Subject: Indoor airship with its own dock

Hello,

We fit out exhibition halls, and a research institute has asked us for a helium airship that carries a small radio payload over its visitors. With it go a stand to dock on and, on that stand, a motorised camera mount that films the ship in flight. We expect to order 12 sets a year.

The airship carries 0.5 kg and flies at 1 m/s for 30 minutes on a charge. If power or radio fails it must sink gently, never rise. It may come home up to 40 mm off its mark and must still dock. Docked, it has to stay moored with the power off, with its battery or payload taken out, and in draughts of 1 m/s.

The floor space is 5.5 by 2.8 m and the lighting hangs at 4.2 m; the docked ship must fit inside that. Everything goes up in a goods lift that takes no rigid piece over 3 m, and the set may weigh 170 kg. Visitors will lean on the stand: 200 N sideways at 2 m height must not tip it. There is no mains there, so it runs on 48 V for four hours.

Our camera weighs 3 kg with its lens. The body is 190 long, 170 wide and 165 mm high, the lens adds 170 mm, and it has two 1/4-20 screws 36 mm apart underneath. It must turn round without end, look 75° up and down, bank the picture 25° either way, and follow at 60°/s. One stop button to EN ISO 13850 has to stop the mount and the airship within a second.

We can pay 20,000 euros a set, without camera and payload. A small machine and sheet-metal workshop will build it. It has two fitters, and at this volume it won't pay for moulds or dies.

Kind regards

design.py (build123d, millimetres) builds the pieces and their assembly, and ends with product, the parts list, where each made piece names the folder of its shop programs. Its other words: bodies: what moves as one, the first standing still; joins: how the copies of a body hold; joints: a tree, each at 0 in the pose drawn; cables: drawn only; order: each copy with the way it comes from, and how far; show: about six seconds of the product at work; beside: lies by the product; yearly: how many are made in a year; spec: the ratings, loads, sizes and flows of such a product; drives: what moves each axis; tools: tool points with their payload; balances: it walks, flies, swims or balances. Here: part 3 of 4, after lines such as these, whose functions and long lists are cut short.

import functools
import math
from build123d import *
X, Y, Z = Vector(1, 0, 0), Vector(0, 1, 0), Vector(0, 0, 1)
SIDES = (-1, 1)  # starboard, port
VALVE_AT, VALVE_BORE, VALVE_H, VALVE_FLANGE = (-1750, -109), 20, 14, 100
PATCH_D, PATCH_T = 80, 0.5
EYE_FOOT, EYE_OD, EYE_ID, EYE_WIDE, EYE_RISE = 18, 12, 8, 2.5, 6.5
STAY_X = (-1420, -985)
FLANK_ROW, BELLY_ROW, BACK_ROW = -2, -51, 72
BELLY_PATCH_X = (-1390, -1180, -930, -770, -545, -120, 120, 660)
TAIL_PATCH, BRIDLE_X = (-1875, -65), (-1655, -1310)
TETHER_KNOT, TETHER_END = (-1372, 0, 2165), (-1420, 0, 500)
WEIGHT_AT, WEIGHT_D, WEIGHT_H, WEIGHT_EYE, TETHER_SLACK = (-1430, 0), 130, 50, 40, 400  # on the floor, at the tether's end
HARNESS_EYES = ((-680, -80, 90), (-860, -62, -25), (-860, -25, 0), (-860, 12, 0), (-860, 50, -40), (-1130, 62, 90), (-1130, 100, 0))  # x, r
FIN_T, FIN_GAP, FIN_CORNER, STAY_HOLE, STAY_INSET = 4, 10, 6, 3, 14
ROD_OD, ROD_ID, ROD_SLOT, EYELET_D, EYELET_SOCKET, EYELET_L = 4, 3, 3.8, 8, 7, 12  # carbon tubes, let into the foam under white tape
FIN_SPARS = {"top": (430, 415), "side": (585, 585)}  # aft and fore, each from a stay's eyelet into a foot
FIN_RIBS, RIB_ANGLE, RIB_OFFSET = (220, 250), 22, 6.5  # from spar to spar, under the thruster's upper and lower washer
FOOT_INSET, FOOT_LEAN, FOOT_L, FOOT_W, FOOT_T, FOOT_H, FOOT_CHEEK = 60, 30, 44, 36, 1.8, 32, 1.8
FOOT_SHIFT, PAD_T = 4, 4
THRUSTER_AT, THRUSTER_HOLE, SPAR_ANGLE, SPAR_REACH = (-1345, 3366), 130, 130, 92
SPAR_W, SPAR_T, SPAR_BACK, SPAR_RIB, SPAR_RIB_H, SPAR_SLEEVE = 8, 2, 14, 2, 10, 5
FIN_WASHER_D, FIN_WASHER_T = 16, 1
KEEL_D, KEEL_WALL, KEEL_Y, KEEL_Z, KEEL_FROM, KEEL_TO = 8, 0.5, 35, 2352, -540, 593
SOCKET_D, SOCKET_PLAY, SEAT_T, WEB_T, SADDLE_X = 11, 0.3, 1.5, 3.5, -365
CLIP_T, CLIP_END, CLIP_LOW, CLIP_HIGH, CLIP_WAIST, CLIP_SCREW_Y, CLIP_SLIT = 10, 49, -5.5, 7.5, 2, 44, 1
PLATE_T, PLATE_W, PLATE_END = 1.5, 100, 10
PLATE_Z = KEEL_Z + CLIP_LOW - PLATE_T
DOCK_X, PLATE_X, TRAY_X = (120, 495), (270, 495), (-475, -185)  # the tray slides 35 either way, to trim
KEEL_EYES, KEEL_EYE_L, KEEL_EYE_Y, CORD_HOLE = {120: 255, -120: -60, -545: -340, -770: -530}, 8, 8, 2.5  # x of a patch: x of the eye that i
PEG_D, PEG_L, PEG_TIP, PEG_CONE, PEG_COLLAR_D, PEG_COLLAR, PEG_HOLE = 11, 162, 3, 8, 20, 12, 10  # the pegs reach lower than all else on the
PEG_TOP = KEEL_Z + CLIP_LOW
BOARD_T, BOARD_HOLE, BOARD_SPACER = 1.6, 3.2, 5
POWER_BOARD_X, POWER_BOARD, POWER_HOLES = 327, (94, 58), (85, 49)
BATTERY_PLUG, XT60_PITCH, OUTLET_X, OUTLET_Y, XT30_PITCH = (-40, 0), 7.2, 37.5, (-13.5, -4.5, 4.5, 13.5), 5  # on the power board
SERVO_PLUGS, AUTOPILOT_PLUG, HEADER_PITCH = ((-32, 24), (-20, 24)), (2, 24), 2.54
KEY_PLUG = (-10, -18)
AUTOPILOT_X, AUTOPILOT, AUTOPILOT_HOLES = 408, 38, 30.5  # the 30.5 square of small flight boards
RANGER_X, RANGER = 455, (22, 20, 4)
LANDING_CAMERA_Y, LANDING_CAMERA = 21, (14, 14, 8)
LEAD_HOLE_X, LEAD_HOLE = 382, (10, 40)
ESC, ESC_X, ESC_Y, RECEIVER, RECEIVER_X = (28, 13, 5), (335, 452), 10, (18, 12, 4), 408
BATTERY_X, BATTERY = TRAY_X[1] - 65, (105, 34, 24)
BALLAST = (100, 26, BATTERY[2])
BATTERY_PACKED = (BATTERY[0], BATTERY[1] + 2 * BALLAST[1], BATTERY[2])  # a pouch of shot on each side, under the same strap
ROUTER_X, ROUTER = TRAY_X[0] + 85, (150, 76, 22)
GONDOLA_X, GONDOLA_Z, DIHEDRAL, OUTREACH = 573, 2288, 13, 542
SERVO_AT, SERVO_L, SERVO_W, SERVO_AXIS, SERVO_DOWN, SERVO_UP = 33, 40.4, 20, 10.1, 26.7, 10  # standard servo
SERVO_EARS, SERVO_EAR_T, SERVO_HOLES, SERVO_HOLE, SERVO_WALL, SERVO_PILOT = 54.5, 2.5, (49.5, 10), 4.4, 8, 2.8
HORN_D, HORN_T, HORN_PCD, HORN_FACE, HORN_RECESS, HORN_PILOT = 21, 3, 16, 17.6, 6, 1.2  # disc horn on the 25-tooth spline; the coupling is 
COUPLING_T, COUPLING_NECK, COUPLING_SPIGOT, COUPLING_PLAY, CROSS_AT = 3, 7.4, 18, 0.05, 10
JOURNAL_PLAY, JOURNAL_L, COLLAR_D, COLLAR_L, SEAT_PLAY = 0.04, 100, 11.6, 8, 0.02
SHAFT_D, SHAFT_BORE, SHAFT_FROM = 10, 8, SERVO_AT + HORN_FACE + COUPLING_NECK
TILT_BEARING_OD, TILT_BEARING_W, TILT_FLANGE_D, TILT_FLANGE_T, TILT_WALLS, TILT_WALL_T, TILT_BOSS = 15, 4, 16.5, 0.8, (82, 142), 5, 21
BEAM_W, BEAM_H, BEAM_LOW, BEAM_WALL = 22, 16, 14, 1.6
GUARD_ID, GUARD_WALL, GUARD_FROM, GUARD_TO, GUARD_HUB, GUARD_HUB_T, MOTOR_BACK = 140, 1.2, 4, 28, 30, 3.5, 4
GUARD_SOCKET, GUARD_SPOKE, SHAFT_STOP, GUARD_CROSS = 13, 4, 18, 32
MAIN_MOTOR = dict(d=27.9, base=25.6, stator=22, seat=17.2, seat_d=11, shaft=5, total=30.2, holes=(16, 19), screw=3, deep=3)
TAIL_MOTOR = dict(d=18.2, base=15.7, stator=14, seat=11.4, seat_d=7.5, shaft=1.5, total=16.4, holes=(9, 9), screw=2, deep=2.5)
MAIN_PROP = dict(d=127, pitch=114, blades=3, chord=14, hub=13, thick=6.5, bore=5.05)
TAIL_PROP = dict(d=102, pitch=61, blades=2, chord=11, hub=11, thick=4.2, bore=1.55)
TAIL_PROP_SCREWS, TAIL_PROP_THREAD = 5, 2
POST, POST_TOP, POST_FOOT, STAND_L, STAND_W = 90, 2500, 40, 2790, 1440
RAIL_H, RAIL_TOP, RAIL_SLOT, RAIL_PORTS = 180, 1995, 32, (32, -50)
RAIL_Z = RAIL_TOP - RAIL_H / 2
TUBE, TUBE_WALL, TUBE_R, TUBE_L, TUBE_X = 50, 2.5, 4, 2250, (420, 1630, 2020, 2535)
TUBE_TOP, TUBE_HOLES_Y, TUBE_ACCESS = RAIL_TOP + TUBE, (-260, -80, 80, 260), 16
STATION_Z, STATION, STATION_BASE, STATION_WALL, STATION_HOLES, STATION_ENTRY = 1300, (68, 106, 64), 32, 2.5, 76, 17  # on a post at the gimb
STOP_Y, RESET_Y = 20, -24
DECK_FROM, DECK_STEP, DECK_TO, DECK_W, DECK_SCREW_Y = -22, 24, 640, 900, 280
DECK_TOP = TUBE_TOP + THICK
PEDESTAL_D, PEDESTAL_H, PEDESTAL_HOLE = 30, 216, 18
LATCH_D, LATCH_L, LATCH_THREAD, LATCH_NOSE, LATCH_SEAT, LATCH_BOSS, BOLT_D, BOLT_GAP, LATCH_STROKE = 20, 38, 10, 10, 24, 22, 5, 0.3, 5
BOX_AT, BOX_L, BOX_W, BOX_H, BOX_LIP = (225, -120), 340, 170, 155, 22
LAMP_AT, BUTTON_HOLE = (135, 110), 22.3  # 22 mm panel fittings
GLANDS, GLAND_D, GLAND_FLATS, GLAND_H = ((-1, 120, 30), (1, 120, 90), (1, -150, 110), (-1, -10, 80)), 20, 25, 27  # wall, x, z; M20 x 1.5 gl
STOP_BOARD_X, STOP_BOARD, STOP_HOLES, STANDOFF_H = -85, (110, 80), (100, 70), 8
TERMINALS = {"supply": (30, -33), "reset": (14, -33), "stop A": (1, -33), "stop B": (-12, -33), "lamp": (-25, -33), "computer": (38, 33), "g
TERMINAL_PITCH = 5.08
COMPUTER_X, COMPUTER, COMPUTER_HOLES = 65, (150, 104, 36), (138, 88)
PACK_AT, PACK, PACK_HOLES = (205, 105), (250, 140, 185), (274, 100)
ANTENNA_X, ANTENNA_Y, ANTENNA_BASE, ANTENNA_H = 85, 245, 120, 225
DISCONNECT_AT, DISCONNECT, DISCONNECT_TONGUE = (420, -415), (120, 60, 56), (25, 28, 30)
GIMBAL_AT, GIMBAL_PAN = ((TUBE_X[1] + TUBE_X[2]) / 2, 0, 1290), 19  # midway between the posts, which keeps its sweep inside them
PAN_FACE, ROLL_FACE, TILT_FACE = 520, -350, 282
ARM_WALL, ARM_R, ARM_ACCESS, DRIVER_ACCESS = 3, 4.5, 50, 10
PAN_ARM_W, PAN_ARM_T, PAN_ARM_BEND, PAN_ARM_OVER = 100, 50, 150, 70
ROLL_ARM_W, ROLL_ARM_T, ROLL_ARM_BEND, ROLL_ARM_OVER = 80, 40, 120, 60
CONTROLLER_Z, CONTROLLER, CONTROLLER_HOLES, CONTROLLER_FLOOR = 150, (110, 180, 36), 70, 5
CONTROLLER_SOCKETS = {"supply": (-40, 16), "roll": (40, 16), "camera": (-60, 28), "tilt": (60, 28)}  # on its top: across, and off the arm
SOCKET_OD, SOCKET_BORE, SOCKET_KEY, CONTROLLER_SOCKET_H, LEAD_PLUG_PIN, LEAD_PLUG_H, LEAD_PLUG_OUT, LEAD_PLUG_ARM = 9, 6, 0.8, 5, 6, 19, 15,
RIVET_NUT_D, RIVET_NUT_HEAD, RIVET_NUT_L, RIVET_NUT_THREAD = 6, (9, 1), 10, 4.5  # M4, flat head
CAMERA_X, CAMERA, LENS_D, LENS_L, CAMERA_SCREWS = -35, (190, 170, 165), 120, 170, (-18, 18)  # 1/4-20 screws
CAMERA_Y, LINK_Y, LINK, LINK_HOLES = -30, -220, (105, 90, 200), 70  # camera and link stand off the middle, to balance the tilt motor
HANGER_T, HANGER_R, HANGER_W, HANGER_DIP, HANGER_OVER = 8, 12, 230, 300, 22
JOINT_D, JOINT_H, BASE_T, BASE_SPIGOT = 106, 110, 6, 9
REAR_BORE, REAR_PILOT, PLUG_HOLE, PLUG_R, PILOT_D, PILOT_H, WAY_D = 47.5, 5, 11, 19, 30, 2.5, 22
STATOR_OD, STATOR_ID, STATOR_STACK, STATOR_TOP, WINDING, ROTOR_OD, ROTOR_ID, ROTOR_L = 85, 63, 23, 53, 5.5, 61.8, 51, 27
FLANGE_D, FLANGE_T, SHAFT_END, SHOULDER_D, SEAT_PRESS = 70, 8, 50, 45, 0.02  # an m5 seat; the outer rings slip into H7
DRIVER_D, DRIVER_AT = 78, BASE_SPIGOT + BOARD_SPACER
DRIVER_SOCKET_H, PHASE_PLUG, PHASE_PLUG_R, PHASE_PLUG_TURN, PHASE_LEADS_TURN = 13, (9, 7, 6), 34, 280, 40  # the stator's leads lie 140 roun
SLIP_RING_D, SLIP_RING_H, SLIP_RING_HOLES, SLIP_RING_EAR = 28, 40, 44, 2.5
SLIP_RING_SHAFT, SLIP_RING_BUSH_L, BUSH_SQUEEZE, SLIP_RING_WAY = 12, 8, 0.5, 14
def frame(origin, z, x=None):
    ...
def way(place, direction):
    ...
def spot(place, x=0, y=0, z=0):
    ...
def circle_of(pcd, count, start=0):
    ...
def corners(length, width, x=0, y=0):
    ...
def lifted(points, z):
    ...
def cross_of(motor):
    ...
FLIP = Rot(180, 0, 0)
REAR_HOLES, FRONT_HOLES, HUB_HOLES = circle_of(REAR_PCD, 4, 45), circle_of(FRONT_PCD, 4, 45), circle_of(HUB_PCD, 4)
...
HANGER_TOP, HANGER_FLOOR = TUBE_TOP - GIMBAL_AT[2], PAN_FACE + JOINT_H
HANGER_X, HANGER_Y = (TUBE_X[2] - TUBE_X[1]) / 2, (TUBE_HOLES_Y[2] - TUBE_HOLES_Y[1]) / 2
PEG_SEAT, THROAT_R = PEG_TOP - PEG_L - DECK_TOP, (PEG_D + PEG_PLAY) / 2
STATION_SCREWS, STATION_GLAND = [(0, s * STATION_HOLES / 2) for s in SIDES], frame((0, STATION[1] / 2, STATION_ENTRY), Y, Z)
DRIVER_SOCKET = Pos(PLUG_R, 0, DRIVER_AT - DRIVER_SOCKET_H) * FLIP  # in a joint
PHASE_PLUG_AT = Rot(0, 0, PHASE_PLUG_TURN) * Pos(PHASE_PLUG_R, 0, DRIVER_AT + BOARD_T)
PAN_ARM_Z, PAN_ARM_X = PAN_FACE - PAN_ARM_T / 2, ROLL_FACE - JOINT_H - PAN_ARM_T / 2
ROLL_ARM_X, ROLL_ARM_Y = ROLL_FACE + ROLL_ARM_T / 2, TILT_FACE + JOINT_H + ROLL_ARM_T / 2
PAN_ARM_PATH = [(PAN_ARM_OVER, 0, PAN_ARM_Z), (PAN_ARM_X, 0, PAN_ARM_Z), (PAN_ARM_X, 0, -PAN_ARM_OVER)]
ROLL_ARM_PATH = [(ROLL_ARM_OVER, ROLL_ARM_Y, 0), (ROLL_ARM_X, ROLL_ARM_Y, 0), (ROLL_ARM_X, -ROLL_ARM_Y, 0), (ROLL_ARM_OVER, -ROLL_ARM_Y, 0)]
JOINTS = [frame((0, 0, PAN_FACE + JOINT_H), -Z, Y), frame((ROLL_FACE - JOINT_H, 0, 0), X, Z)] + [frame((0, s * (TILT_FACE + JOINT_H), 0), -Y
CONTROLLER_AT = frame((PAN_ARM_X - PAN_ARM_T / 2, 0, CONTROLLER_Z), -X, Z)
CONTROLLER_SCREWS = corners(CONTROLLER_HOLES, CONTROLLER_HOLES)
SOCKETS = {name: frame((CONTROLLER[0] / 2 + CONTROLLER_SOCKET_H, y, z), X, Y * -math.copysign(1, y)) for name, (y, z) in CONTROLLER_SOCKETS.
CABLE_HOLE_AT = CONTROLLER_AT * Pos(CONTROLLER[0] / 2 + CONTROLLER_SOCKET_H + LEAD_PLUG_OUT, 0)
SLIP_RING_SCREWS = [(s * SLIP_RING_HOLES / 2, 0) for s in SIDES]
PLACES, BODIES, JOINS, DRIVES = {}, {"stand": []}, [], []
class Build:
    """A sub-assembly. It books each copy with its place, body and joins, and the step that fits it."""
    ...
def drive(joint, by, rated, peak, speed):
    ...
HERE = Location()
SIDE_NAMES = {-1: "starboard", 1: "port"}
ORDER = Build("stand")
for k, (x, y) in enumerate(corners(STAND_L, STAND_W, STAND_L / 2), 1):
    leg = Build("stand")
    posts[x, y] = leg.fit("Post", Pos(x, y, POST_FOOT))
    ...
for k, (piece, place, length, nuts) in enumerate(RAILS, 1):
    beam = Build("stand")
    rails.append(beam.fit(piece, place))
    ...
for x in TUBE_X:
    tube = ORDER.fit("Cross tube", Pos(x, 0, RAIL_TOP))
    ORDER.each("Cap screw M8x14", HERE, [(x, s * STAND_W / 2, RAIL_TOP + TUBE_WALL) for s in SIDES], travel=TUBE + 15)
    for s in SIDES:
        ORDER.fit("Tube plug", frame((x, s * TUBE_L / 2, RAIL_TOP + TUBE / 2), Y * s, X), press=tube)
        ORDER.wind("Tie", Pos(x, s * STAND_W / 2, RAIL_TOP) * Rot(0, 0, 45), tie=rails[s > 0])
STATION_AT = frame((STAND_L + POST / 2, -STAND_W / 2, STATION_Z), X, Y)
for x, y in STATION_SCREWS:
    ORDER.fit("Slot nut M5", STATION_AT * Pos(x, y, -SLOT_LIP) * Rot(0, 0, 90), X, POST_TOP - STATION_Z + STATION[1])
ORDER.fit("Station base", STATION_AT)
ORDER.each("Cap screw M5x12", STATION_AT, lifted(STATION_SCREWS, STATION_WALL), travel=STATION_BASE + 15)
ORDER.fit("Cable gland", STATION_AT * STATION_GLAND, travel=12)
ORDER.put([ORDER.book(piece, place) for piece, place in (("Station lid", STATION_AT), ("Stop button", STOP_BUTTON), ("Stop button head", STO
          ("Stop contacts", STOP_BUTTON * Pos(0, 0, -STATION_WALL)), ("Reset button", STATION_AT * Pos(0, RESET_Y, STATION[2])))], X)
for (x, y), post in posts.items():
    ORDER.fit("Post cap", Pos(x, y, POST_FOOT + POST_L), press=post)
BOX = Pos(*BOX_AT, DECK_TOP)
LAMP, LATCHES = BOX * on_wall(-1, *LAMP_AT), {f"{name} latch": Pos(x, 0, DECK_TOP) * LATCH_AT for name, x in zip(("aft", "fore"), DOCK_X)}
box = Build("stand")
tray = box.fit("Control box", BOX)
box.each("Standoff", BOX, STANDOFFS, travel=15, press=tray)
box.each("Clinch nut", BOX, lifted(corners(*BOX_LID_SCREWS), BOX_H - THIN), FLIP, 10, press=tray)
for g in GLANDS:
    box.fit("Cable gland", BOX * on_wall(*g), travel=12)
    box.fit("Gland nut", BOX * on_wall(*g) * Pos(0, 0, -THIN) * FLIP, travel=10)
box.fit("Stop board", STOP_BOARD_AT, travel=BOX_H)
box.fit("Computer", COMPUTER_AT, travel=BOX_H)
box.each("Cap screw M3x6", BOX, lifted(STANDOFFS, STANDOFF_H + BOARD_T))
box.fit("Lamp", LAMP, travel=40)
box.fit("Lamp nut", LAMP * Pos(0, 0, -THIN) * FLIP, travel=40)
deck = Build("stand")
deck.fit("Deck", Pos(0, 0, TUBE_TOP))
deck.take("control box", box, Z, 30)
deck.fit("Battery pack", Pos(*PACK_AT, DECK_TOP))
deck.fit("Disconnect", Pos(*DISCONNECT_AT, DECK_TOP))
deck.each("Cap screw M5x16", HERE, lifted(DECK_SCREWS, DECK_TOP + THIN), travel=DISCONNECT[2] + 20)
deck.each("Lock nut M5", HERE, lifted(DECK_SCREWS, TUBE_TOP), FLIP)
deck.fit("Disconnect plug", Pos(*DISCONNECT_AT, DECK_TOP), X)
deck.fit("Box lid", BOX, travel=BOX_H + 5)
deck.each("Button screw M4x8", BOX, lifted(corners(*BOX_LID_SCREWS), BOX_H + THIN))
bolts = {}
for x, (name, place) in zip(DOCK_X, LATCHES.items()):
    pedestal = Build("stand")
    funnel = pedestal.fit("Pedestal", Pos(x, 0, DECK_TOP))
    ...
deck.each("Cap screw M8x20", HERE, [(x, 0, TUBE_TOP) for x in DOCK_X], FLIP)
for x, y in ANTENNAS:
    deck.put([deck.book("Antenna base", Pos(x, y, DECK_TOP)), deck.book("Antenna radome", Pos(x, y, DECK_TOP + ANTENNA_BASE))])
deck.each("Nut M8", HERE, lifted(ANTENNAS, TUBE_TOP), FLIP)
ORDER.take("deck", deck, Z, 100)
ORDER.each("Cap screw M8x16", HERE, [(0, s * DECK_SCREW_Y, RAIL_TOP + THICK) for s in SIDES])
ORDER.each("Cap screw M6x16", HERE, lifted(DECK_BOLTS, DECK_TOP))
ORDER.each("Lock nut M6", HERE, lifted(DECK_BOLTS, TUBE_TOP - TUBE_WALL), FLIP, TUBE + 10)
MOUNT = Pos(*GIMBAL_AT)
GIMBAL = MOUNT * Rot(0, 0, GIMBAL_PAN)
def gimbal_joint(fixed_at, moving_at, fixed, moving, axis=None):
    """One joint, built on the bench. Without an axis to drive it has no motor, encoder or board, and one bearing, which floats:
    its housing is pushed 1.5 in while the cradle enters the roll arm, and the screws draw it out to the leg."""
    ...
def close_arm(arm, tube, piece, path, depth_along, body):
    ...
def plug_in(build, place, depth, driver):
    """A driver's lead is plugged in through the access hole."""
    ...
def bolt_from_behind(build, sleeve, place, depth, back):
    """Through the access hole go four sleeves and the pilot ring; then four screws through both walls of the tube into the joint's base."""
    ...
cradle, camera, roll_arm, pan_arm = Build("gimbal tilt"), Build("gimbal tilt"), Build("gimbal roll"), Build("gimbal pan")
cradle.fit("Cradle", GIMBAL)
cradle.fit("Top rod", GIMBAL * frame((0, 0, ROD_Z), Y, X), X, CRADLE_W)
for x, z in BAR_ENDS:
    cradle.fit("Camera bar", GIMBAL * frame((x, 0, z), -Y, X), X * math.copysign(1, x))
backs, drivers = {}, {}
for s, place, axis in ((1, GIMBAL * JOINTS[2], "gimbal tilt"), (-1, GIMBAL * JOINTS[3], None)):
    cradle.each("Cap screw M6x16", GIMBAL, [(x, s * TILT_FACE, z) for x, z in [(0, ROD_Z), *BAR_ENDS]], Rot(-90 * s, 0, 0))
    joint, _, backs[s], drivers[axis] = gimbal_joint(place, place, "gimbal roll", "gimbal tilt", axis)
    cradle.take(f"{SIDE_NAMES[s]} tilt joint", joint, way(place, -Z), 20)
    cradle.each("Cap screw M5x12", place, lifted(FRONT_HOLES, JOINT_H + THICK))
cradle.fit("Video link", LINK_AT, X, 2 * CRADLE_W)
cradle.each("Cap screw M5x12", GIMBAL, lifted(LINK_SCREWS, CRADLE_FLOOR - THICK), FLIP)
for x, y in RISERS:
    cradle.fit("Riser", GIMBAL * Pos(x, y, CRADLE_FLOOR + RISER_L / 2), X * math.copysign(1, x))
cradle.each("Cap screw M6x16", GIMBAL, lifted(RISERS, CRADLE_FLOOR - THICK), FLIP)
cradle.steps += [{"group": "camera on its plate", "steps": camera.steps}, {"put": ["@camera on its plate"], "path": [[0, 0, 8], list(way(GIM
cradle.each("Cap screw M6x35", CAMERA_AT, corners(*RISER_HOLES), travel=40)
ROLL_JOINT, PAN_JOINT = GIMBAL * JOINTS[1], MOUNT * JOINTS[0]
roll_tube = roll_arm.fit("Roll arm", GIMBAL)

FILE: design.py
joint, _, roll_back, drivers["gimbal roll"] = gimbal_joint(ROLL_JOINT, ROLL_JOINT, "gimbal pan", "gimbal roll", "gimbal roll")
roll_arm.take("roll joint", joint, way(ROLL_JOINT, -Z), 20)
roll_arm.each("Cap screw M5x10", ROLL_JOINT, lifted(FRONT_HOLES, JOINT_H + ARM_WALL), travel=ROLL_ARM_T + 10)
roll_arm.take("cradle", cradle, way(GIMBAL, X), 300)
for s, place in zip((1, -1), JOINTS[2:]):
    bolt_from_behind(roll_arm, "Roll arm sleeve", GIMBAL * place, ROLL_ARM_T, backs[s])
    if s > 0:
        plug_in(roll_arm, GIMBAL * place, ROLL_ARM_T, drivers["gimbal tilt"])
    roll_arm.fit("Hole plug", GIMBAL * place * Pos(0, 0, -ROLL_ARM_T) * FLIP, snap=roll_tube)
close_arm(roll_arm, roll_tube, "Roll arm plug", ROLL_ARM_PATH, (Y, Y), "gimbal roll")

pan_tube = pan_arm.fit("Pan arm", GIMBAL)
joint, pan_shaft, _, drivers["gimbal pan"] = gimbal_joint(PAN_JOINT, GIMBAL * JOINTS[0], "stand", "gimbal pan", "gimbal pan")
bush = joint.fit("Slip ring bush", PAN_JOINT * Pos(0, 0, SHAFT_END), -Z, 70, "gimbal pan", press=pan_shaft)
pan_arm.take("pan joint", joint, Z, 20)
pan_arm.each("Cap screw M5x10", GIMBAL * JOINTS[0], lifted(FRONT_HOLES, JOINT_H + ARM_WALL), travel=PAN_ARM_T + 10)
pan_arm.each("Rivet nut", GIMBAL * CONTROLLER_AT, CONTROLLER_SCREWS, crimp=pan_tube)
pan_arm.fit("Cable bush", GIMBAL * CABLE_HOLE_AT, press=pan_tube)
pan_arm.take("roll arm", roll_arm, way(GIMBAL, X), 600)
bolt_from_behind(pan_arm, "Pan arm sleeve", ROLL_JOINT, PAN_ARM_T, roll_back)
plug_in(pan_arm, ROLL_JOINT, PAN_ARM_T, drivers["gimbal roll"])

HANGER_BOLTS, SLIP_RING = corners(2 * HANGER_X, 2 * HANGER_Y, *GIMBAL_AT[:2]), MOUNT * Pos(0, 0, HANGER_FLOOR + HANGER_T)
CONTROLLER_BOX = GIMBAL * CONTROLLER_AT * Pos(0, 0, RIVET_NUT_HEAD[1])
ORDER.fit("Hanger", MOUNT, travel=HANGER_TOP - HANGER_FLOOR + 10)
ORDER.each("Cap screw M6x20", HERE, lifted(HANGER_BOLTS, TUBE_TOP + HANGER_T))
ORDER.each("Lock nut M6", HERE, lifted(HANGER_BOLTS, TUBE_TOP - TUBE_WALL), FLIP, TUBE + 10)
ORDER.take("gimbal", pan_arm, -Z, 50)
ORDER.each("Cap screw M5x16", SLIP_RING, REAR_HOLES)
ORDER.fit("Lead plug", PAN_JOINT * DRIVER_SOCKET, press=drivers["gimbal pan"])
ORDER.put([ORDER.book("Slip ring body", SLIP_RING * Rot(0, 0, 90)), ORDER.book("Slip ring rotor", SLIP_RING, "gimbal pan", press=bush)], Z, 75)
ORDER.each("Cap screw M3x6", SLIP_RING, lifted(SLIP_RING_SCREWS, SLIP_RING_EAR))
controller = ORDER.fit("Gimbal controller", CONTROLLER_BOX, body="gimbal pan")
ORDER.each("Cap screw M4x16", CONTROLLER_BOX, lifted(CONTROLLER_SCREWS, CONTROLLER_FLOOR), travel=CONTROLLER[2] + 15, body="gimbal pan")
for place in SOCKETS.values():
    ORDER.fit("Lead plug", CONTROLLER_BOX * place, body="gimbal pan", press=controller)
ORDER.fit("Hole plug", ROLL_JOINT * Pos(0, 0, -PAN_ARM_T) * FLIP, body="gimbal pan", snap=pan_tube)
close_arm(ORDER, pan_tube, "Pan arm plug", PAN_ARM_PATH, (Z, X), "gimbal pan")

# The gondola
GONDOLA, PLATE_TOP = Pos(GONDOLA_X, 0, GONDOLA_Z), PLATE_Z + PLATE_T
SHAFTS = {s: GONDOLA * Location(shaft_plane(s)) for s in SIDES}
GUARDS = {s: SHAFTS[s] * frame((0, 0, OUTREACH), X, -Z) for s in SIDES}
MAIN_MOTORS = {s: GUARDS[s] * Pos(0, 0, -MOTOR_BACK) * Rot(0, 0, 45) for s in SIDES}


def under_plate(x, down=0):
    return Pos(x, 0, PLATE_Z - down) * FLIP


def outrunner(build, kind, place, turning, rated, peak, rpm):
    parts = [build.book(f"{kind} motor {part}", place, turning if part == "bell" else None) for part in ("base", "windings", "bell")]
    build.put(parts, way(place, Z), 40)
    drive(turning, parts[1:], rated, peak, 6 * rpm)


def cross_bolt(build, piece, place, side, across, body):
    """A screw square through a tilt shaft, with its head below and its nut set with threadlocker."""
    build.fit(piece, place * frame((0, side * across / 2, 0), Y * side), body=body)
    build.fit("Nut M2", place * frame((0, -side * across / 2, 0), -Y * side), travel=3, body=body)


gondola = Build("airship")
carrier = gondola.fit("Gondola frame", GONDOLA)
for s, shaft in SHAFTS.items():
    tilt, propeller = f"{SIDE_NAMES[s]} tilt", f"{SIDE_NAMES[s]} propeller"
    for place in (shaft * Pos(0, 0, TILT_WALLS[0]) * FLIP, shaft * Pos(0, 0, TILT_WALLS[1] + TILT_WALL_T)):
        inner_ring = gondola.book("Tilt bearing inner ring", place * Pos(0, 0, TILT_FLANGE_T - TILT_BEARING_W), tilt)
        gondola.put([gondola.book("Tilt bearing outer ring", place, glue=carrier), inner_ring], way(place, Z), 8)
    servo, servo_at = Build("airship"), shaft * Pos(0, 0, SERVO_AT)
    parts = [servo.book("Servo case", servo_at), servo.book("Servo output", servo_at, tilt)]
    servo.put(parts)
    drive(tilt, parts, 0.3, 0.83, 290)  # at 5 V
    servo.fit("Coupling", servo_at * Pos(0, 0, HORN_FACE), body=tilt)
    servo.each("Cap screw M2.5x6", servo_at, lifted(HORN_SCREWS, HORN_FACE + COUPLING_T), body=tilt)
    gondola.take(f"{SIDE_NAMES[s]} servo", servo, way(shaft, Y * s), 40)
    tube = Build(tilt)  # a slip fit in its bearings: with one screw out, shaft and pod draw off and free the servo
    tube.fit("Shaft collar", shaft * Pos(0, 0, TILT_WALLS[1] + TILT_WALL_T + TILT_FLANGE_T), -Z, JOURNAL_L, glue=tube.fit("Tilt shaft", shaft * Pos(0, 0, SHAFT_FROM)))
    gondola.take(f"{SIDE_NAMES[s]} tilt shaft", tube, way(shaft, Z), JOURNAL_L)
    cross_bolt(gondola, "Cap screw M2x12", shaft * Pos(0, 0, SHAFT_FROM + SHAFT_HOLES[0]), s, SHAFT_D, tilt)
    gondola.each("Tapping screw 3.5x9.5", servo_at, lifted(SERVO_SCREWS, SERVO_EAR_T), travel=12)  # only now that the shaft has lined the servo up
    pod = Build(tilt)
    pod.fit("Guard", GUARDS[s])
    outrunner(pod, "Main", MAIN_MOTORS[s], propeller, 0.06, 0.08, 17000)
    pod.each("Cap screw M3x6", MAIN_MOTORS[s], lifted(cross_of(MAIN_MOTOR), -GUARD_HUB_T), FLIP)
    pod.fit("Left-hand propeller" if s > 0 else "Right-hand propeller", MAIN_MOTORS[s] * Pos(0, 0, MAIN_MOTOR["seat"]), body=propeller)
    pod.fit("Lock nut M5", MAIN_MOTORS[s] * Pos(0, 0, MAIN_MOTOR["seat"] + MAIN_PROP["thick"]), body=propeller)
    gondola.take(f"{SIDE_NAMES[s]} pod", pod, way(shaft, Z), GUARD_ID / 2)
    cross_bolt(gondola, "Cap screw M2x16", shaft * Pos(0, 0, SHAFT_FROM + SHAFT_HOLES[1]), s, GUARD_SOCKET, tilt)

keel = [gondola.fit("Keel tube", frame((KEEL_FROM, s * KEEL_Y, KEEL_Z), X), -Z, 50, glue=carrier) for s in SIDES]
CLIP_X = sorted({*DOCK_X, *PLATE_X, *TRAY_X})
for x in sorted((*CLIP_X, *KEEL_EYES.values(), SADDLE_X), reverse=True):
    if x in KEEL_EYES.values():
        for s, tube in zip(SIDES, keel):
            gondola.fit("Keel eye", frame((x, s * KEEL_Y, KEEL_Z), X, Y * s), -Z, x - KEEL_FROM + 30, glue=tube)
    elif x == SADDLE_X:
        saddle = gondola.fit("Saddle", Pos(x, 0, KEEL_Z), -X, x - KEEL_FROM + 30, glue=keel)
    else:
        gondola.fit("Keel clip", Pos(x, 0, KEEL_Z), -X, x - KEEL_FROM + 30, clamp=keel)

avionics = Build("airship")
plate = avionics.fit("Equipment plate", Pos(0, 0, PLATE_Z))
avionics.each("Board spacer", HERE, lifted(BOARD_SCREWS, PLATE_Z), FLIP)
avionics.fit("Power board", under_plate(POWER_BOARD_X, BOARD_SPACER))
avionics.fit("Autopilot", under_plate(AUTOPILOT_X, BOARD_SPACER))
avionics.each("Cap screw M3x14", HERE, lifted(BOARD_SCREWS, PLATE_Z - BOARD_SPACER - BOARD_T), FLIP)
avionics.each("Lock nut M3", HERE, lifted(BOARD_SCREWS, PLATE_TOP))
avionics.fit("Ranger", under_plate(RANGER_X), glue=plate)  # double-sided tape, as for the next three
avionics.fit("Landing camera", under_plate(RANGER_X) * Pos(0, LANDING_CAMERA_Y), glue=plate)
avionics.each("Speed controller", HERE, [(x, s * ESC_Y, PLATE_TOP) for x in ESC_X for s in SIDES], glue=plate)
avionics.fit("Receiver", Pos(RECEIVER_X, 0, PLATE_TOP), glue=plate)
gondola.take("avionics", avionics, -Z, 30)

payload = Build("airship")
tray = payload.fit("Payload tray", Pos(0, 0, PLATE_Z))
payload.fit("Flight battery", under_plate(BATTERY_X), glue=tray)
pouches = [payload.fit("Ballast pouch", under_plate(BATTERY_X) * Pos(0, s * (BATTERY[1] + BALLAST[1]) / 2), glue=tray) for s in SIDES]
payload.wind("Flight battery strap", under_plate(BATTERY_X), tie=pouches)
payload.wind("Router strap", under_plate(ROUTER_X), tie=payload.fit("Router", under_plate(ROUTER_X), glue=tray))
gondola.take("payload", payload, -Z, 30)
gondola.each("Tapping screw 2.2x13", HERE, [(x, s * CLIP_SCREW_Y, PEG_TOP if x == DOCK_X[0] else PLATE_Z) for x in CLIP_X for s in SIDES], FLIP)
for x, name in zip(DOCK_X, ("aft", "fore")):
    peg = Build("airship")
    peg.fit("Insert M3x5.7", Pos(x, 0, PEG_TOP), press=peg.fit("Docking peg", Pos(x, 0, PEG_TOP - PEG_L)))
    gondola.take(f"{name} peg", peg, -Z, 30)
gondola.each("Cap screw M3x16", HERE, [(x, 0, KEEL_Z + CLIP_WAIST) for x in DOCK_X])

# The envelope and what is stuck to it


def round_to(side, b):
    return b if side > 0 else 180 - b


PATCHES = [(x, row) for x in STAY_X for row in (FLANK_ROW, BACK_ROW)] + [(x, BELLY_ROW) for x in BELLY_PATCH_X] + [TAIL_PATCH]
PATCHES = [(x, round_to(s, b), 0) for x, b in PATCHES for s in SIDES] + [(x, -90, 0) for x in BRIDLE_X] + list(HARNESS_EYES)

# Valve and patches are welded to the loose gores. The long seams are welded over a bar that goes in at the open tail;
# the tail cap goes in last and is cemented under its laps, where the gas presses it on.
airship, GORE, patches = Build("airship"), {}, {}
for name, come in (("port", Y), ("belly", -Y), ("back", -Y), ("nose", -X), ("starboard", -Y), ("tail", X)):
    gore, seams = Build("airship"), [copy for other, copy in GORE.items() if GORES[other] != -GORES[name]]
    GORE[name] = gore.fit(f"{name.capitalize()} {'cap' if GORES[name].X else 'gore'}", HERE, **{"glue" if name == "tail" else "weld": seams})
    if name == "belly":
        valve = gore.fit("Fill valve", on_hull(*VALVE_AT), weld=GORE[name])
    patches |= {(x, b): gore.fit("Load patch", on_hull(x, b), weld=GORE[name]) for x, b, _ in PATCHES if gore_under(on_hull(x, b).position) == name}
    if len(gore.steps) > 1:
        airship.take(f"{name} gore with its patches", gore, come, 100)
    else:
        airship.put([GORE[name]], come, 100)
airship.fit("Valve cap", on_hull(*VALVE_AT) * Pos(0, 0, VALVE_H), press=valve)
for x, b, turn in PATCHES:
    airship.fit("Eye", on_hull(x, b) * Pos(0, 0, PATCH_T) * Rot(0, 0, turn), glue=patches[x, b])

THRUSTERS = {s: Location(top_fin_plane(s)) * Pos(*THRUSTER_AT) * Rot(0, 0, SPAR_ANGLE) * (FLIP if s > 0 else HERE) for s in SIDES}
for kind, (plane, (aft, fore), _, _) in FINS.items():
    for s in SIDES:
        fin, feet = Build("airship"), [foot_place(kind, s, x) for x in (aft + FOOT_INSET, fore - FOOT_INSET)]
        blade = fin.fit(f"{kind.capitalize()} fin", Location(plane(s)))
        for k, (place, length) in enumerate(fin_rods(kind)):
            rod, at = Build("airship"), Location(plane(s)) * place
            tube = rod.fit(f"Fin rod {length}", at, glue=blade)
            if k < len(FIN_SPARS[kind]):
                rod.fit("Stay eyelet", at * Pos(0, 0, -EYELET_D / 2), -Z, 15, glue=tube)
                fin.take(f"{tube} with its eyelet", rod, plane(s).z_dir, 10)
            else:
                fin.put([tube], plane(s).z_dir, 10)
        if kind == "top":
            spar, motor, turning = Build("airship"), THRUSTERS[s] * Pos(0, 0, -SPAR_BACK), f"{SIDE_NAMES[s]} tail propeller"
            spar.fit("Thruster spar", THRUSTERS[s])
            outrunner(spar, "Tail", motor, turning, 0.015, 0.03, 23000)
            spar.each("Cap screw M2x4", motor, lifted(cross_of(TAIL_MOTOR), -SPAR_T), FLIP)
            spar.fit("Tail propeller", motor * Pos(0, 0, TAIL_MOTOR["seat"]), body=turning)
            spar.each("Cap screw M2x6", motor, lifted(circle_of(TAIL_PROP_SCREWS, 2), TAIL_MOTOR["seat"] + TAIL_PROP["thick"]), body=turning)
            fin.take(f"{SIDE_NAMES[s]} thruster", spar, way(motor, -Z), 20)
            fin.each("Fin washer", THRUSTERS[s], lifted(circle_of(2 * SPAR_REACH, 2), FIN_T / 2))
            fin.each("Tapping screw 2.2x13", THRUSTERS[s], lifted(circle_of(2 * SPAR_REACH, 2), FIN_T / 2 + FIN_WASHER_T))
        for place in feet:
            pad = airship.fit("Pad", place * Pos(0, FOOT_SHIFT), glue=GORE[SIDE_NAMES[s]])
            fin.fit("Fin foot", place, -way(Rot(-FOOT_LEAN, 0, 0), Z), glue=[blade, pad])
        airship.take(f"{SIDE_NAMES[s]} {kind} fin", fin, plane(s).y_dir, 50)

for x, seat in ((GONDOLA_X, carrier), (SADDLE_X, saddle)):
    for s in SIDES:
        airship.fit("Pad", belly_seat(x, s), -Z, glue=[GORE["belly"], seat])
airship.take("gondola", gondola, -Z, 50)
ORDER.take("airship", airship, Z, PEDESTAL_H - PEG_SEAT + 10)
ORDER.steps[-1]["aside"] = {bolt: [LATCH_STROKE, 0, 0] for bolt in bolts.values()}
weight = ORDER.fit("Tether weight", Pos(*WEIGHT_AT))


# ---------------------------------------------------------------- Cords and cables

CABLES = []
RED, BLACK, GREY, WHITE = "red rubber", "black rubber", "grey rubber", "white plastic"


def cable(d, finish, *route):
    """route: a body's name, then the corners that this body carries. Corners are rounded to three and a half diameters."""
    marks, through = [], []
    for item in route:
        if isinstance(item, str):
            body = item
        else:
            marks.append((body, Vector(item)))
    legs = [b - a for (_, a), (_, b) in zip(marks, marks[1:])]
    through.append((*marks[0], legs[0]))
    for (body, p), before, after in zip(marks[1:], legs, legs[1:]):
        u, v = before.normalized(), after.normalized()
        turn = math.radians(u.get_angle(v))
        back = min(3.5 * d * math.tan(turn / 2), 0.49 * before.length, 0.49 * after.length)
        through += [(body, p - u * back, u), (body, p + v * back, v)] if turn > 0.3 else [(body, p, u + v)]
    through.append((*marks[-1], legs[-1]))
    CABLES.append({"d": d, "finish": finish, "through": [[body, [round(c, 2) for c in p], [round(c, 4) for c in along.normalized()]] for body, p, along in through]})


def spots(place, *points):
    return [spot(place, *p) for p in points]


def taut(a, b, gap=2.5, count=8):
    """The points of a line drawn tight from a to b, which lies on the hull where the hull is in its way."""
    line = [a + (b - a) * k / count for k in range(count + 1)]
    for _ in range(25):
        for k in range(1, count):
            p = (line[k - 1] + line[k + 1]) / 2
            n = normal(p)
            line[k] = p + n * max(0, gap - outside(p) / (outside(p + n) - outside(p)))
    return line


def eye(x, b):
    return spot(on_hull(x, b), z=PATCH_T + EYE_RISE + EYE_OD / 2)


# Stays, suspension and tether
for s in SIDES:
    for kind, anchors in (("top", [[(x, row) for x in STAY_X] for row in (FLANK_ROW, BACK_ROW)]), ("side", [[(x, FLANK_ROW) for x in STAY_X], [(x, BELLY_ROW) for x in BELLY_PATCH_X[:3:2]]])):
        plane = FINS[kind][0](s)
        for row in anchors:
            for hole, (x, b) in zip(stay_holes(kind), row):
                end = eye(x, round_to(s, b))
                face = math.copysign(FIN_T / 2 + 0.5, plane.to_local_coords(end).Z)
                cable(0.8, WHITE, "airship", *taut(plane.from_local_coords((*hole, face)), end))
    beam_end = spot(SHAFTS[s], 0, -s * (BEAM_LOW + BEAM_H + 0.5), TILT_WALLS[1] + TILT_WALL_T - 6)
    ties = {BELLY_PATCH_X[-1]: beam_end} | {patch: Vector(x, s * (KEEL_Y + KEEL_EYE_Y), KEEL_Z) for patch, x in KEEL_EYES.items()}
    for x, start in ties.items():  # each is drawn tight by a rolling hitch at its patch
        cable(1.2, GREY, "airship", *taut(start, eye(x, round_to(s, BELLY_ROW))))
for x in BRIDLE_X:
    cable(3, WHITE, "airship", eye(x, -90), TETHER_KNOT)
cable(3, WHITE, "airship", TETHER_KNOT, TETHER_END, "stand", *spots(Pos(*WEIGHT_AT), (0, WEIGHT_D, 2), (0, TETHER_SLACK, 2), (-TETHER_SLACK, TETHER_SLACK, 2), (-TETHER_SLACK, 0, 2),
      (-WEIGHT_D, 0, 2), (-WEIGHT_D / 2 - 6, 0, WEIGHT_H + 6), (-WEIGHT_EYE / 2 - 5, 0, WEIGHT_H + WEIGHT_EYE / 4)))  # its slack lies on the floor; it is untied for free flight

# Electrics
# Airship, 11.1 V: the flight battery (77 A) feeds the power board by two 14 AWG leads. Behind the arming key, a wire loop in a plug that stops
#   all four motors when it is pulled, each 20 A speed controller has a fuse of its own (20 A main, 10 A tail) and a red and a black lead.
#   The controllers' current limits are set to 12 A for a main motor (17,000 rpm, 4.3 N) and 5 A for a tail motor (23,000 rpm, 1.9 N): 34 A in all.
#   Three cores go from each controller to its motor: 20 AWG in one sleeve along the tilt shafts, and 22 AWG (0.2 ohm a core) over the hull to the fins.
# Airship, 5 V 5 A: the power board's converter, behind a 5 A fuse of its own, feeds the two tilt servos (1.7 A each at stall) and the autopilot, which sends
#   their pulses back by the same lead. Speed controllers, receiver, ranger and landing camera, which sights on the two funnels, plug into the autopilot.
#   The router has its own cell and a data lead to the autopilot. The airship's plugs, and the ties that hold leads to tubes and rails, are not drawn
# Stand, 48 V: the pack (30 A) feeds the stop board through the yellow disconnect and a 10 A fuse. The computer (0.5 A) is always on.
#   Two force-guided relays in series feed the lamp, the dock's two latches (0.13 A each, opened by the computer through the board's transistor)
#   and the gimbal's cable (8 A peak, with CAN and Ethernet). The latches are shut by their springs when the power is off.
# Stop: each relay's coil runs through its own contact of the stop button, from the relays' output, so they stay off until Reset is pressed.
#   Reset runs through the button's third contact, both relays' break contacts and a resistor: it charges the drives first, and fails if a relay has welded.
#   The relays are Finder 50.12, with two changeover contacts on eight pins (EN 61810-3 type B): one pole's make carries the load, the other's break checks it.
#   The same output is the enable line of the computer's flight radio. Without that radio the receiver's failsafe stops the four propellers
#   and both tilt servos within 0.5 s, and they must be armed again; so the button stops every drive, docked or in flight.
# Gimbal: the pan driver hangs on the fixed side of the slip ring and the controller on the turning side; from there one lead goes
#   to the roll driver, one to the tilt driver, and one with 12 V 4 A and Ethernet to the camera, whose video goes back by the slip ring
#   to the computer, and on to the video link for the hall's screen. Each driver (12 A, 30 A peak) carries its encoder's head
#   and the socket for its stator's three leads. There are no brakes and no fans.
POWER, PILOT = under_plate(POWER_BOARD_X, BOARD_SPACER + BOARD_T), under_plate(AUTOPILOT_X, BOARD_SPACER + BOARD_T)
SOCKET_R, SOCKET_H, ESC_Z = AUTOPILOT / 2 - 3.5, 4, PLATE_TOP + ESC[2] / 2
for s, finish in ((-1, RED), (1, BLACK)):
    pad, lane = (BATTERY_PLUG[0], BATTERY_PLUG[1] + s * XT60_PITCH / 2), 24 - 2 * s
    cable(3.4, finish, "airship", spot(under_plate(BATTERY_X), BATTERY[0] / 2, 2 * s - 8, BATTERY[2] / 2), spot(under_plate(TRAY_X[1]), 30, 2 * s - 8, BATTERY[2] / 2),
          (TRAY_X[1] + 130, lane, PLATE_Z - 4), (PLATE_X[0] - 90, lane, PLATE_Z - 4), *spots(POWER, (pad[0] - 40, -lane, 34), (pad[0] - 4, -lane, 34), (*pad, 26), (*pad, 0)))
cable(3.4, RED, "airship", *spots(POWER, *[(KEY_PLUG[0] + k * wide, KEY_PLUG[1], z) for k in SIDES for wide, z in ((XT60_PITCH / 2, 0), (XT60_PITCH / 2, 20), (12, 32), (12, 48))[::-k]]))  # arming key
for x, s, y in ((ESC_X[0], 1, OUTLET_Y[0]), (ESC_X[1], 1, OUTLET_Y[1]), (ESC_X[1], -1, OUTLET_Y[2]), (ESC_X[0], -1, OUTLET_Y[3])):
    toward = math.copysign(1, LEAD_HOLE_X - x)
    near = x + toward * ESC[0] / 2
    for pole, finish in ((-1, RED), (1, BLACK)):
        pad, lane, rise = OUTLET_X + pole * XT30_PITCH / 2, -y + 1.2 * pole, ESC_Z + 5
        cable(2, finish, "airship", *spots(POWER, (pad, y, 0), (pad, y, 21 - pole)), (LEAD_HOLE_X - 2 * toward, lane, spot(POWER, z=21 - pole).Z), (LEAD_HOLE_X - 2 * toward, lane, rise),
              (near + toward * 14, s * ESC_Y + 1.2 * pole, rise), (near + toward * 6, s * ESC_Y + 1.2 * pole, ESC_Z), (near, s * ESC_Y + 1.2 * pole, ESC_Z))
    lane = s * (1.8 if x == ESC_X[0] else 9)
    cable(1, WHITE, "airship", (near, s * (ESC_Y - 4 * toward), ESC_Z + 1.5), (LEAD_HOLE_X + 3, lane, ESC_Z + 1.5),
          *spots(PILOT, (LEAD_HOLE_X + 3 - AUTOPILOT_X, -lane, 11), (-SOCKET_R, -lane * 0.6, 11), (-SOCKET_R, -lane * 0.6, SOCKET_H)))
cable(1.2, GREY, "airship", (RECEIVER_X - RECEIVER[0] / 2, 0, ESC_Z), (LEAD_HOLE_X, 0, ESC_Z), *spots(PILOT, (LEAD_HOLE_X - AUTOPILOT_X, 0, 14), (-SOCKET_R, 0, 14), (-SOCKET_R, 0, SOCKET_H)))
cable(1.2, GREY, "airship", spot(under_plate(RANGER_X), -RANGER[0] / 2, 0, 2), spot(under_plate(RANGER_X), -RANGER[0] / 2 - 8, 0, 2),
      *spots(PILOT, (RANGER_X - AUTOPILOT_X - RANGER[0] / 2 - 8, 0, 12), (SOCKET_R, 0, 12), (SOCKET_R, 0, SOCKET_H)))
cable(1.2, GREY, "airship", *spots(under_plate(RANGER_X), *[(-LANDING_CAMERA[0] / 2 - k, LANDING_CAMERA_Y, 3) for k in (0, 9)]),
      *spots(PILOT, (RANGER_X - AUTOPILOT_X - LANDING_CAMERA[0] / 2 - 9, LANDING_CAMERA_Y, 12), (SOCKET_R, 5, 12), (SOCKET_R, 5, SOCKET_H)))
cable(2, GREY, "airship", *spots(POWER, (*AUTOPILOT_PLUG, 0), (*AUTOPILOT_PLUG, 22)), *spots(PILOT, (0, SOCKET_R, 22), (0, SOCKET_R, SOCKET_H)))
cable(2, BLACK, "airship", *spots(under_plate(ROUTER_X), (ROUTER[0] / 2, -28, 5), (ROUTER[0] / 2 + 7, -28, 5), (ROUTER[0] / 2 + 9, -47, 5)), spot(under_plate(TRAY_X[1]), 30, -47, 5), (TRAY_X[1] + 130, 29.5, PLATE_Z - 3), (PLATE_X[0] - 60, 29.5, PLATE_Z - 3),
      *spots(PILOT, (PLATE_X[0] - AUTOPILOT_X, -40, 0), (-30, -40, 14), (0, -SOCKET_R - 12, 16), (0, -SOCKET_R, 16), (0, -SOCKET_R, SOCKET_H)))

for s, shaft in SHAFTS.items():
    tilt, plug, up = f"{SIDE_NAMES[s]} tilt", SERVO_PLUGS[s > 0], -s
    for k, finish in enumerate(("orange rubber", RED, BLACK), -1):
        pin, z = (plug[0] + k * HEADER_PITCH, plug[1]), SERVO_AT - 18 + 1.3 * k
        cable(1.3, finish, "airship", *spots(shaft, (SERVO_AXIS, 0, z), (SERVO_AXIS + 12, 0, z), (SERVO_AXIS + 12, -up * 16, z), (SERVO_AXIS - SERVO_L - 14, -up * 16, z)),
              (PLATE_X[1], s * 28, GONDOLA_Z + 8 + 1.3 * k), *spots(POWER, (60, 26 + s, 38 - 1.3 * k), (*pin, 38 - 4 * s - 1.3 * k), (*pin, 0)))
    cable(3.2, BLACK, "airship", (ESC_X[1] + ESC[0] / 2, s * ESC_Y, ESC_Z), (ESC_X[1] + 22, s * ESC_Y, ESC_Z), (PLATE_X[1] - 7, s * 14, KEEL_Z + 5), (PLATE_X[1] + 18, s * 16, KEEL_Z + 5),
          *spots(shaft, (-23, up * 24, 40), (-14, up * 22, 70), (-14, up * 22, 140), (-34, up * 16, 170)),  # from here a loop takes up the tilt
          tilt, *spots(GUARDS[s], (OUTREACH - 205, 20, -30), (OUTREACH - 240, 6, -6), (OUTREACH - 270, 5.4, -5.4), (110, 5.4, -5.4), (85, 7.5, -7.5), (29, 7.5, -7.5), (17, 9, -2.2), (9.4, 8.7, -2.2)))
    for (u, v), finish in zip(circle_of(1.6, 3, 90), (RED, WHITE, BLACK)):
        lane, y = 20 + 1.7 * s + u, s * ESC_Y + u
        spar = spots(THRUSTERS[s], (-SPAR_REACH - 12, 10 + u, v - SPAR_BACK), (-SPAR_REACH + 12, 6 + u, 1.7 + v - SPAR_BACK), (u - 5.4, 5.7 + u, 1.7 + v - SPAR_BACK))
        harness = [Vector(KEEL_FROM, lane, KEEL_Z + 9 + v)]
        for x, b, turn in HARNESS_EYES[: -1 if s > 0 else None]:
            into, out = sorted(spots(on_hull(x, b) * Rot(0, 0, turn), *[(1.6 * s + u, k * EYE_OD, PATCH_T + EYE_RISE + v) for k in SIDES]), key=lambda p: (p - harness[-1]).length)
            harness += [*taut(harness[-1], into, EYE_RISE - 1 + v, 5)[1:], out]
        harness += taut(harness[-1], spar[0], EYE_RISE - 1 + v, 5)[1:-1]
        cable(1.3, finish, "airship", (ESC_X[0] - ESC[0] / 2, y, ESC_Z + v), (ESC_X[0] - 24, y, ESC_Z + v), *[(x, y, KEEL_Z + 4.2 + v) for x in (PLATE_X[0] + 12, PLATE_X[0] - 30)],
              *[(x, lane, KEEL_Z + 4.2 + v) for x in (PLATE_X[0] - 150, TRAY_X[1])], (SADDLE_X, lane, KEEL_Z + 7 + v), *harness, *spar)


def terminal(name, pole=0, out=0):
    x, y = TERMINALS[name]
    return (STOP_BOARD_X + x + pole * TERMINAL_PITCH / 2, y + math.copysign(out, y), STANDOFF_H + BOARD_T + 3)


POWER_IN, GIMBAL_OUT, COAX_OUT, STATION_OUT = [(x, s * BOX_W / 2, z) for s, x, z in GLANDS]
for pole, finish in ((-1, RED), (1, BLACK)):
    y, z, lane = PACK_AT[1] + 25 * pole, DECK_TOP + DISCONNECT[2] / 2, DISCONNECT_AT[1] + 12 * pole
    cable(6, finish, "stand", (PACK_AT[0] + PACK[0] / 2, y, DECK_TOP + 120), (400, y, DECK_TOP + 120), (480, y, DECK_TOP + 12), (590 - 20 * pole, y, DECK_TOP + 12),
          (610 - 20 * pole, -250, z), (620 - 20 * pole, lane, z), (DISCONNECT_AT[0] + DISCONNECT[0] / 2, lane, z))
    rise = POWER_IN[2] - 2.7 * pole
    cable(5, finish, "stand", (DISCONNECT_AT[0] - DISCONNECT[0] / 2, lane, z), (150 + 30 * pole, lane, z + 10), (150 + 30 * pole, -310 - 12 * pole, z + 10),
          *spots(BOX, (POWER_IN[0], -170 - 12 * pole, rise), (POWER_IN[0], -63, rise), (terminal("supply", pole)[0], -63, rise - 8), terminal("supply", pole)))
    cable(2, finish, "stand", *spots(BOX, terminal("lamp", pole), terminal("lamp", pole, 18), (*terminal("lamp", pole, 18)[:2], 70), (terminal("lamp", pole)[0], -25, LAMP_AT[1] + 4 * pole),
                                     (LAMP_AT[0], -25, LAMP_AT[1] + 4 * pole), (LAMP_AT[0], 35 - BOX_W / 2, LAMP_AT[1] + 4 * pole)))
    cable(2, finish, "stand", *spots(BOX, terminal("computer", pole), terminal("computer", pole, 30 - 2 * pole), (30 - 3 * pole, 63 - 2 * pole, 16), (30 - 3 * pole, COMPUTER[1] / 2, 16)))
    x, top = COAX_OUT[0] + 2 * pole, STANDOFF_H + 18
    cable(3, BLACK, "stand", *spots(BOX, (COMPUTER_X - COMPUTER[0] / 2 + 13, 10 * pole, top), (-16, 10 * pole, top), (-16, 10 * pole, 60), (x, 10 * pole, COAX_OUT[2]), (x, COAX_OUT[1] + GLAND_H + 14, COAX_OUT[2])),
          (36, BOX_AT[1] + COAX_OUT[1] + GLAND_H + 14 + 10 * pole, DECK_TOP + 90), (36, pole * 120, DECK_TOP + 25), (36, pole * ANTENNA_Y, DECK_TOP + 25), (ANTENNA_X - 25, pole * ANTENNA_Y, DECK_TOP + 25))

cable(3, GREY, "stand", *spots(BOX, terminal("signals"), terminal("signals", 0, 42), (45, 75, 16), (45, COMPUTER[1] / 2, 16)))
for k, place in zip(SIDES, LATCHES.values()):  # each latch's two-core lead is drawn to one pole, and leaves with the aerials' leads
    end, z = spot(place, z=LATCH_L), COAX_OUT[2] + 3.5 * k
    cable(3, BLACK, "stand", *spots(BOX, terminal("latches", k), terminal("latches", k, 16), (*terminal("latches", k, 16)[:2], 70), (COAX_OUT[0], 20, z), (COAX_OUT[0], COAX_OUT[1] + GLAND_H + 32, z)),
          (end.X + 25, BOX_AT[1] + COAX_OUT[1] + GLAND_H + 32, DECK_TOP + z), (end.X + 25, 0, end.Z), end)

RAIL_LANE, TUBE_LANE = POST / 2 + 12 - STAND_W / 2, TUBE_X[1] + TUBE / 2 + 6
STATION_LANE, STATION_TOP = RAIL_LANE + 10, spot(STATION_AT * STATION_GLAND)
TO_STATION = [*spots(BOX, (STATION_OUT[0] - 30, -10, STATION_OUT[2]), (STATION_OUT[0], -10, STATION_OUT[2]), (STATION_OUT[0], -DECK_W / 2 - BOX_AT[1] - 20, STATION_OUT[2])),
              (BOX_AT[0] + STATION_OUT[0], STATION_LANE, RAIL_TOP - 15), (STAND_L - 2 * POST, STATION_LANE, RAIL_TOP - 15), (STAND_L - POST, STATION_LANE, RAIL_TOP + 6),
              (STATION_TOP.X, STATION_LANE, RAIL_TOP + 6), (STATION_TOP.X, STATION_TOP.Y, RAIL_Z), STATION_TOP - Z * 12]
for k, name in enumerate(("stop B", "stop A", "reset"), -1):  # a pair of cores for each of the stop button's contacts; their common sheath is not drawn
    cable(3, GREY, "stand", *spots(BOX, terminal(name), terminal(name, 0, 24), (*terminal(name, 0, 24)[:2], 60 - 4 * k)),
          *[Vector(p) + Vector(1, -1, -1) * 2.2 * k for p in TO_STATION], spot(STATION_AT, -2.2 * k, STOP_Y + 10, STATION_ENTRY + 4 + 2.2 * k))
cable(3, GREY, "stand", *spots(STATION_AT, (0, STOP_Y - 10, STATION_BASE), (0, RESET_Y + 14.5, STATION_BASE)))
cable(8, BLACK, "stand", *spots(BOX, terminal("gimbal"), terminal("gimbal", 0, 32), (terminal("gimbal")[0] + 30, 66, GIMBAL_OUT[2]), (GIMBAL_OUT[0] - 70, 30, GIMBAL_OUT[2]), (GIMBAL_OUT[0], 30, GIMBAL_OUT[2]), (GIMBAL_OUT[0], GIMBAL_OUT[1] + GLAND_H + 30, GIMBAL_OUT[2])),
      (440, 22, DECK_TOP + 70), (440, -200, DECK_TOP + 5), (540, -330, DECK_TOP + 5), (540, -DECK_W / 2 - 40, DECK_TOP + 5), (640, RAIL_LANE, RAIL_TOP - 5), (TUBE_LANE, RAIL_LANE, RAIL_TOP - 5),
      (TUBE_LANE, -560, RAIL_TOP + 20), (TUBE_LANE, -230, RAIL_TOP + 20), *spots(SLIP_RING, (-50, -120, 105), (0, 0, 105), (0, 0, SLIP_RING_H)))
cable(3, GREY, "stand", *spots(BOX, (60, COMPUTER[1] / 2, 16), (60, 72, 16), (60, 72, 55), (terminal("gimbal", 1)[0] + 50, 60, 55), (*terminal("gimbal", 1)[:2], 45), terminal("gimbal", 1)))  # data joins the gimbal's cable at its plug


def outlet(socket, out=0):
    """Where a lead leaves its plug, or a point further out."""
    return spot(socket, LEAD_PLUG_ARM + out, 0, LEAD_PLUG_OUT)


cable(5, BLACK, "stand", *spots(SLIP_RING, (0, 8, SLIP_RING_H), (0, 8, SLIP_RING_H + 25), (0, PLUG_R + LEAD_PLUG_ARM + 25, SLIP_RING_H + 25)), *[outlet(PAN_JOINT * DRIVER_SOCKET, out) for out in (25, 0)])


def along_arm(path, bend):
    """Corners that follow a tube round one of its bends."""
    a, b, c = (Vector(p) for p in path)
    u, v = (b - a).normalized(), (c - b).normalized()
    return spots(GIMBAL, *[b + (v - u + u * math.sin(t) - v * math.cos(t)) * bend for t in (math.pi * k / 12 for k in range(7))])


def from_controller(name, y, z):
    """From a plug on the controller, through the bush at y and z from its middle, to the middle of the pan arm."""
    socket, hole = CONTROLLER_BOX * SOCKETS[name], GIMBAL * CABLE_HOLE_AT * Pos(z, y)
    return [outlet(socket), spot(hole, z=RIVET_NUT_HEAD[1] + CONTROLLER_SOCKETS[name][1]), spot(hole, z=-PAN_ARM_T / 2 + 2 * z * (name != "supply"))]


cable(6, BLACK, "gimbal pan", *spots(GIMBAL, (0, 0, HANGER_FLOOR - SHAFT_END - SLIP_RING_BUSH_L - 2), (0, 0, PAN_ARM_Z)), *along_arm(PAN_ARM_PATH, PAN_ARM_BEND), *from_controller("supply", -3, 3.5)[::-1])
cable(5, BLACK, "gimbal pan", *from_controller("roll", 3, -3), spot(GIMBAL, PAN_ARM_X, 0, 110), *[outlet(ROLL_JOINT * DRIVER_SOCKET, out) for out in (30, 0)])
for s, name, z in ((1, "tilt", 3), (-1, "camera", -3)):
    bend = [(ROLL_ARM_X, 0, 0), (ROLL_ARM_X, s * ROLL_ARM_Y, 0), (0, s * ROLL_ARM_Y, 0)]
    inside_arms = ["gimbal pan", *from_controller(name, 3 * s, z), *spots(GIMBAL, (PAN_ARM_X - 3, 9 * s, 110), (PAN_ARM_X - 3, 4 * s, 0), (ROLL_FACE - JOINT_H + 10, 4 * s, 0)),
                   "gimbal roll", spot(GIMBAL, ROLL_ARM_X, 4 * s), *along_arm(bend, ROLL_ARM_BEND)]
    if s > 0:
        cable(5, BLACK, *inside_arms, *[outlet(GIMBAL * JOINTS[2] * DRIVER_SOCKET, out) for out in (30, 0)])
    else:
        cable(5, BLACK, *inside_arms, *spots(GIMBAL, (0, -ROLL_ARM_Y, 0), (0, 10 - TILT_FACE - JOINT_H, 0)),
              "gimbal tilt", *spots(GIMBAL, (0, 40 - TILT_FACE, 0), (0, -180, 60), (0, CAMERA_Y - CAMERA[1] / 2, 60)))

cable(5, BLACK, "gimbal tilt", *spots(GIMBAL, (-90, CAMERA_Y - CAMERA[1] / 2, 75), (-90, LINK_Y + 20, 75), (-90, LINK_Y, -115), (-LINK[0] / 2, LINK_Y, -115)))
for place, body in ((PAN_JOINT, "stand"), (ROLL_JOINT, "gimbal pan"), (GIMBAL * JOINTS[2], "gimbal roll")):
    for k, finish in enumerate((RED, WHITE, BLACK), -1):
        r, turns = PHASE_PLUG_R + 2.2 * k, range(PHASE_LEADS_TURN + 15, PHASE_PLUG_TURN - 10, 15)
        cable(2, finish, body, spot(place * Rot(0, 0, PHASE_LEADS_TURN), r + 1, 0, STATOR_TOP - STATOR_STACK - WINDING),
              *[spot(place * Rot(0, 0, turn), r, 0, DRIVER_AT + BOARD_T + 4.6) for turn in turns], spot(place * PHASE_PLUG_AT, 2.2 * k, -PHASE_PLUG[1] / 2, 4.6))


def copies(piece, shape):
    return [place * shape for place in PLACES[piece]]


if __name__ == "__main__":
    assembly = Compound(children=[
        *copies("Belly gore", make_belly_gore()),  # Belly gore
        *copies("Back gore", make_back_gore()),  # Back gore
        *copies("Port gore", make_port_gore()),  # Port gore
        *copies("Starboard gore", make_starboard_gore()),  # Starboard gore
        *copies("Nose cap", make_nose_cap()),  # Nose cap
        *copies("Tail cap", make_tail_cap()),  # Tail cap
        *copies("Load patch", make_load_patch()),  # Load patch
        *copies("Eye", make_eye()),  # Eye
        *copies("Fill valve", make_fill_valve()),  # Fill valve
        *copies("Valve cap", make_valve_cap()),  # Valve cap
        *copies("Tether weight", make_tether_weight()),  # Tether weight
        *copies("Top fin", make_top_fin()),  # Top fin
        *copies("Side fin", make_side_fin()),  # Side fin
        *copies("Fin rod 220", make_fin_rod(FIN_RIBS[0])),  # Fin rod 220
        *copies("Fin rod 250", make_fin_rod(FIN_RIBS[1])),  # Fin rod 250
        *copies("Fin rod 415", make_fin_rod(FIN_SPARS["top"][1])),  # Fin rod 415
        *copies("Fin rod 430", make_fin_rod(FIN_SPARS["top"][0])),  # Fin rod 430
        *copies("Fin rod 585", make_fin_rod(FIN_SPARS["side"][0])),  # Fin rod 585
        *copies("Stay eyelet", make_stay_eyelet()),  # Stay eyelet
        *copies("Fin foot", make_fin_foot()),  # Fin foot
        *copies("Pad", make_pad()),  # Pad
        *copies("Thruster spar", make_thruster_spar()),  # Thruster spar
        *copies("Fin washer", make_fin_washer()),  # Fin washer
        *copies("Tail motor base", make_motor_base(TAIL_MOTOR)),  # Tail motor base
        *copies("Tail motor windings", make_motor_windings(TAIL_MOTOR)),  # Tail motor windings
        *copies("Tail motor bell", make_motor_bell(TAIL_MOTOR)),  # Tail motor bell
        *copies("Tail propeller", make_propeller(TAIL_PROP)),  # Tail propeller
        *copies("Gondola frame", make_gondola_frame()),  # Gondola frame
        *copies("Saddle", make_saddle()),  # Saddle
        *copies("Keel tube", make_keel_tube()),  # Keel tube
        *copies("Keel clip", make_keel_clip()),  # Keel clip
        *copies("Keel eye", make_keel_eye()),  # Keel eye
        *copies("Equipment plate", make_equipment_plate()),  # Equipment plate
        *copies("Payload tray", make_payload_tray()),  # Payload tray
        *copies("Docking peg", make_docking_peg()),  # Docking peg
        *copies("Servo case", make_servo_case()),  # Servo case
        *copies("Servo output", make_servo_output()),  # Servo output
        *copies("Coupling", make_coupling()),  # Coupling
        *copies("Tilt shaft", make_tilt_shaft()),  # Tilt shaft
        *copies("Shaft collar", make_shaft_collar()),  # Shaft collar
        *copies("Tilt bearing outer ring", make_tilt_bearing_outer()),  # Tilt bearing outer ring
        *copies("Tilt bearing inner ring", make_ring(SHAFT_D, COLLAR_D, TILT_BEARING_W)),  # Tilt bearing inner ring
        *copies("Guard", make_guard()),  # Guard
        *copies("Main motor base", make_motor_base(MAIN_MOTOR)),  # Main motor base
        *copies("Main motor windings", make_motor_windings(MAIN_MOTOR)),  # Main motor windings
        *copies("Main motor bell", make_motor_bell(MAIN_MOTOR)),  # Main motor bell
        *copies("Right-hand propeller", make_propeller(MAIN_PROP)),  # Right-hand propeller
        *copies("Left-hand propeller", make_propeller(MAIN_PROP, -1)),  # Left-hand propeller
        *copies("Power board", make_power_board()),  # Power board
        *copies("Autopilot", make_autopilot()),  # Autopilot
        *copies("Board spacer", make_ring(BOARD_HOLE, 6, BOARD_SPACER)),  # Board spacer
        *copies("Speed controller", make_block(ESC, 1.5)),  # Speed controller
        *copies("Receiver", make_block(RECEIVER, 1)),  # Receiver
        *copies("Ranger", make_ranger()),  # Ranger
        *copies("Landing camera", make_landing_camera()),  # Landing camera
        *copies("Flight battery", make_block(BATTERY, 3)),  # Flight battery
        *copies("Router", make_block(ROUTER, 4)),  # Router
        *copies("Ballast pouch", make_block(BALLAST, 5)),  # Ballast pouch
        *copies("Flight battery strap", make_strap(BATTERY_PACKED)),  # Flight battery strap
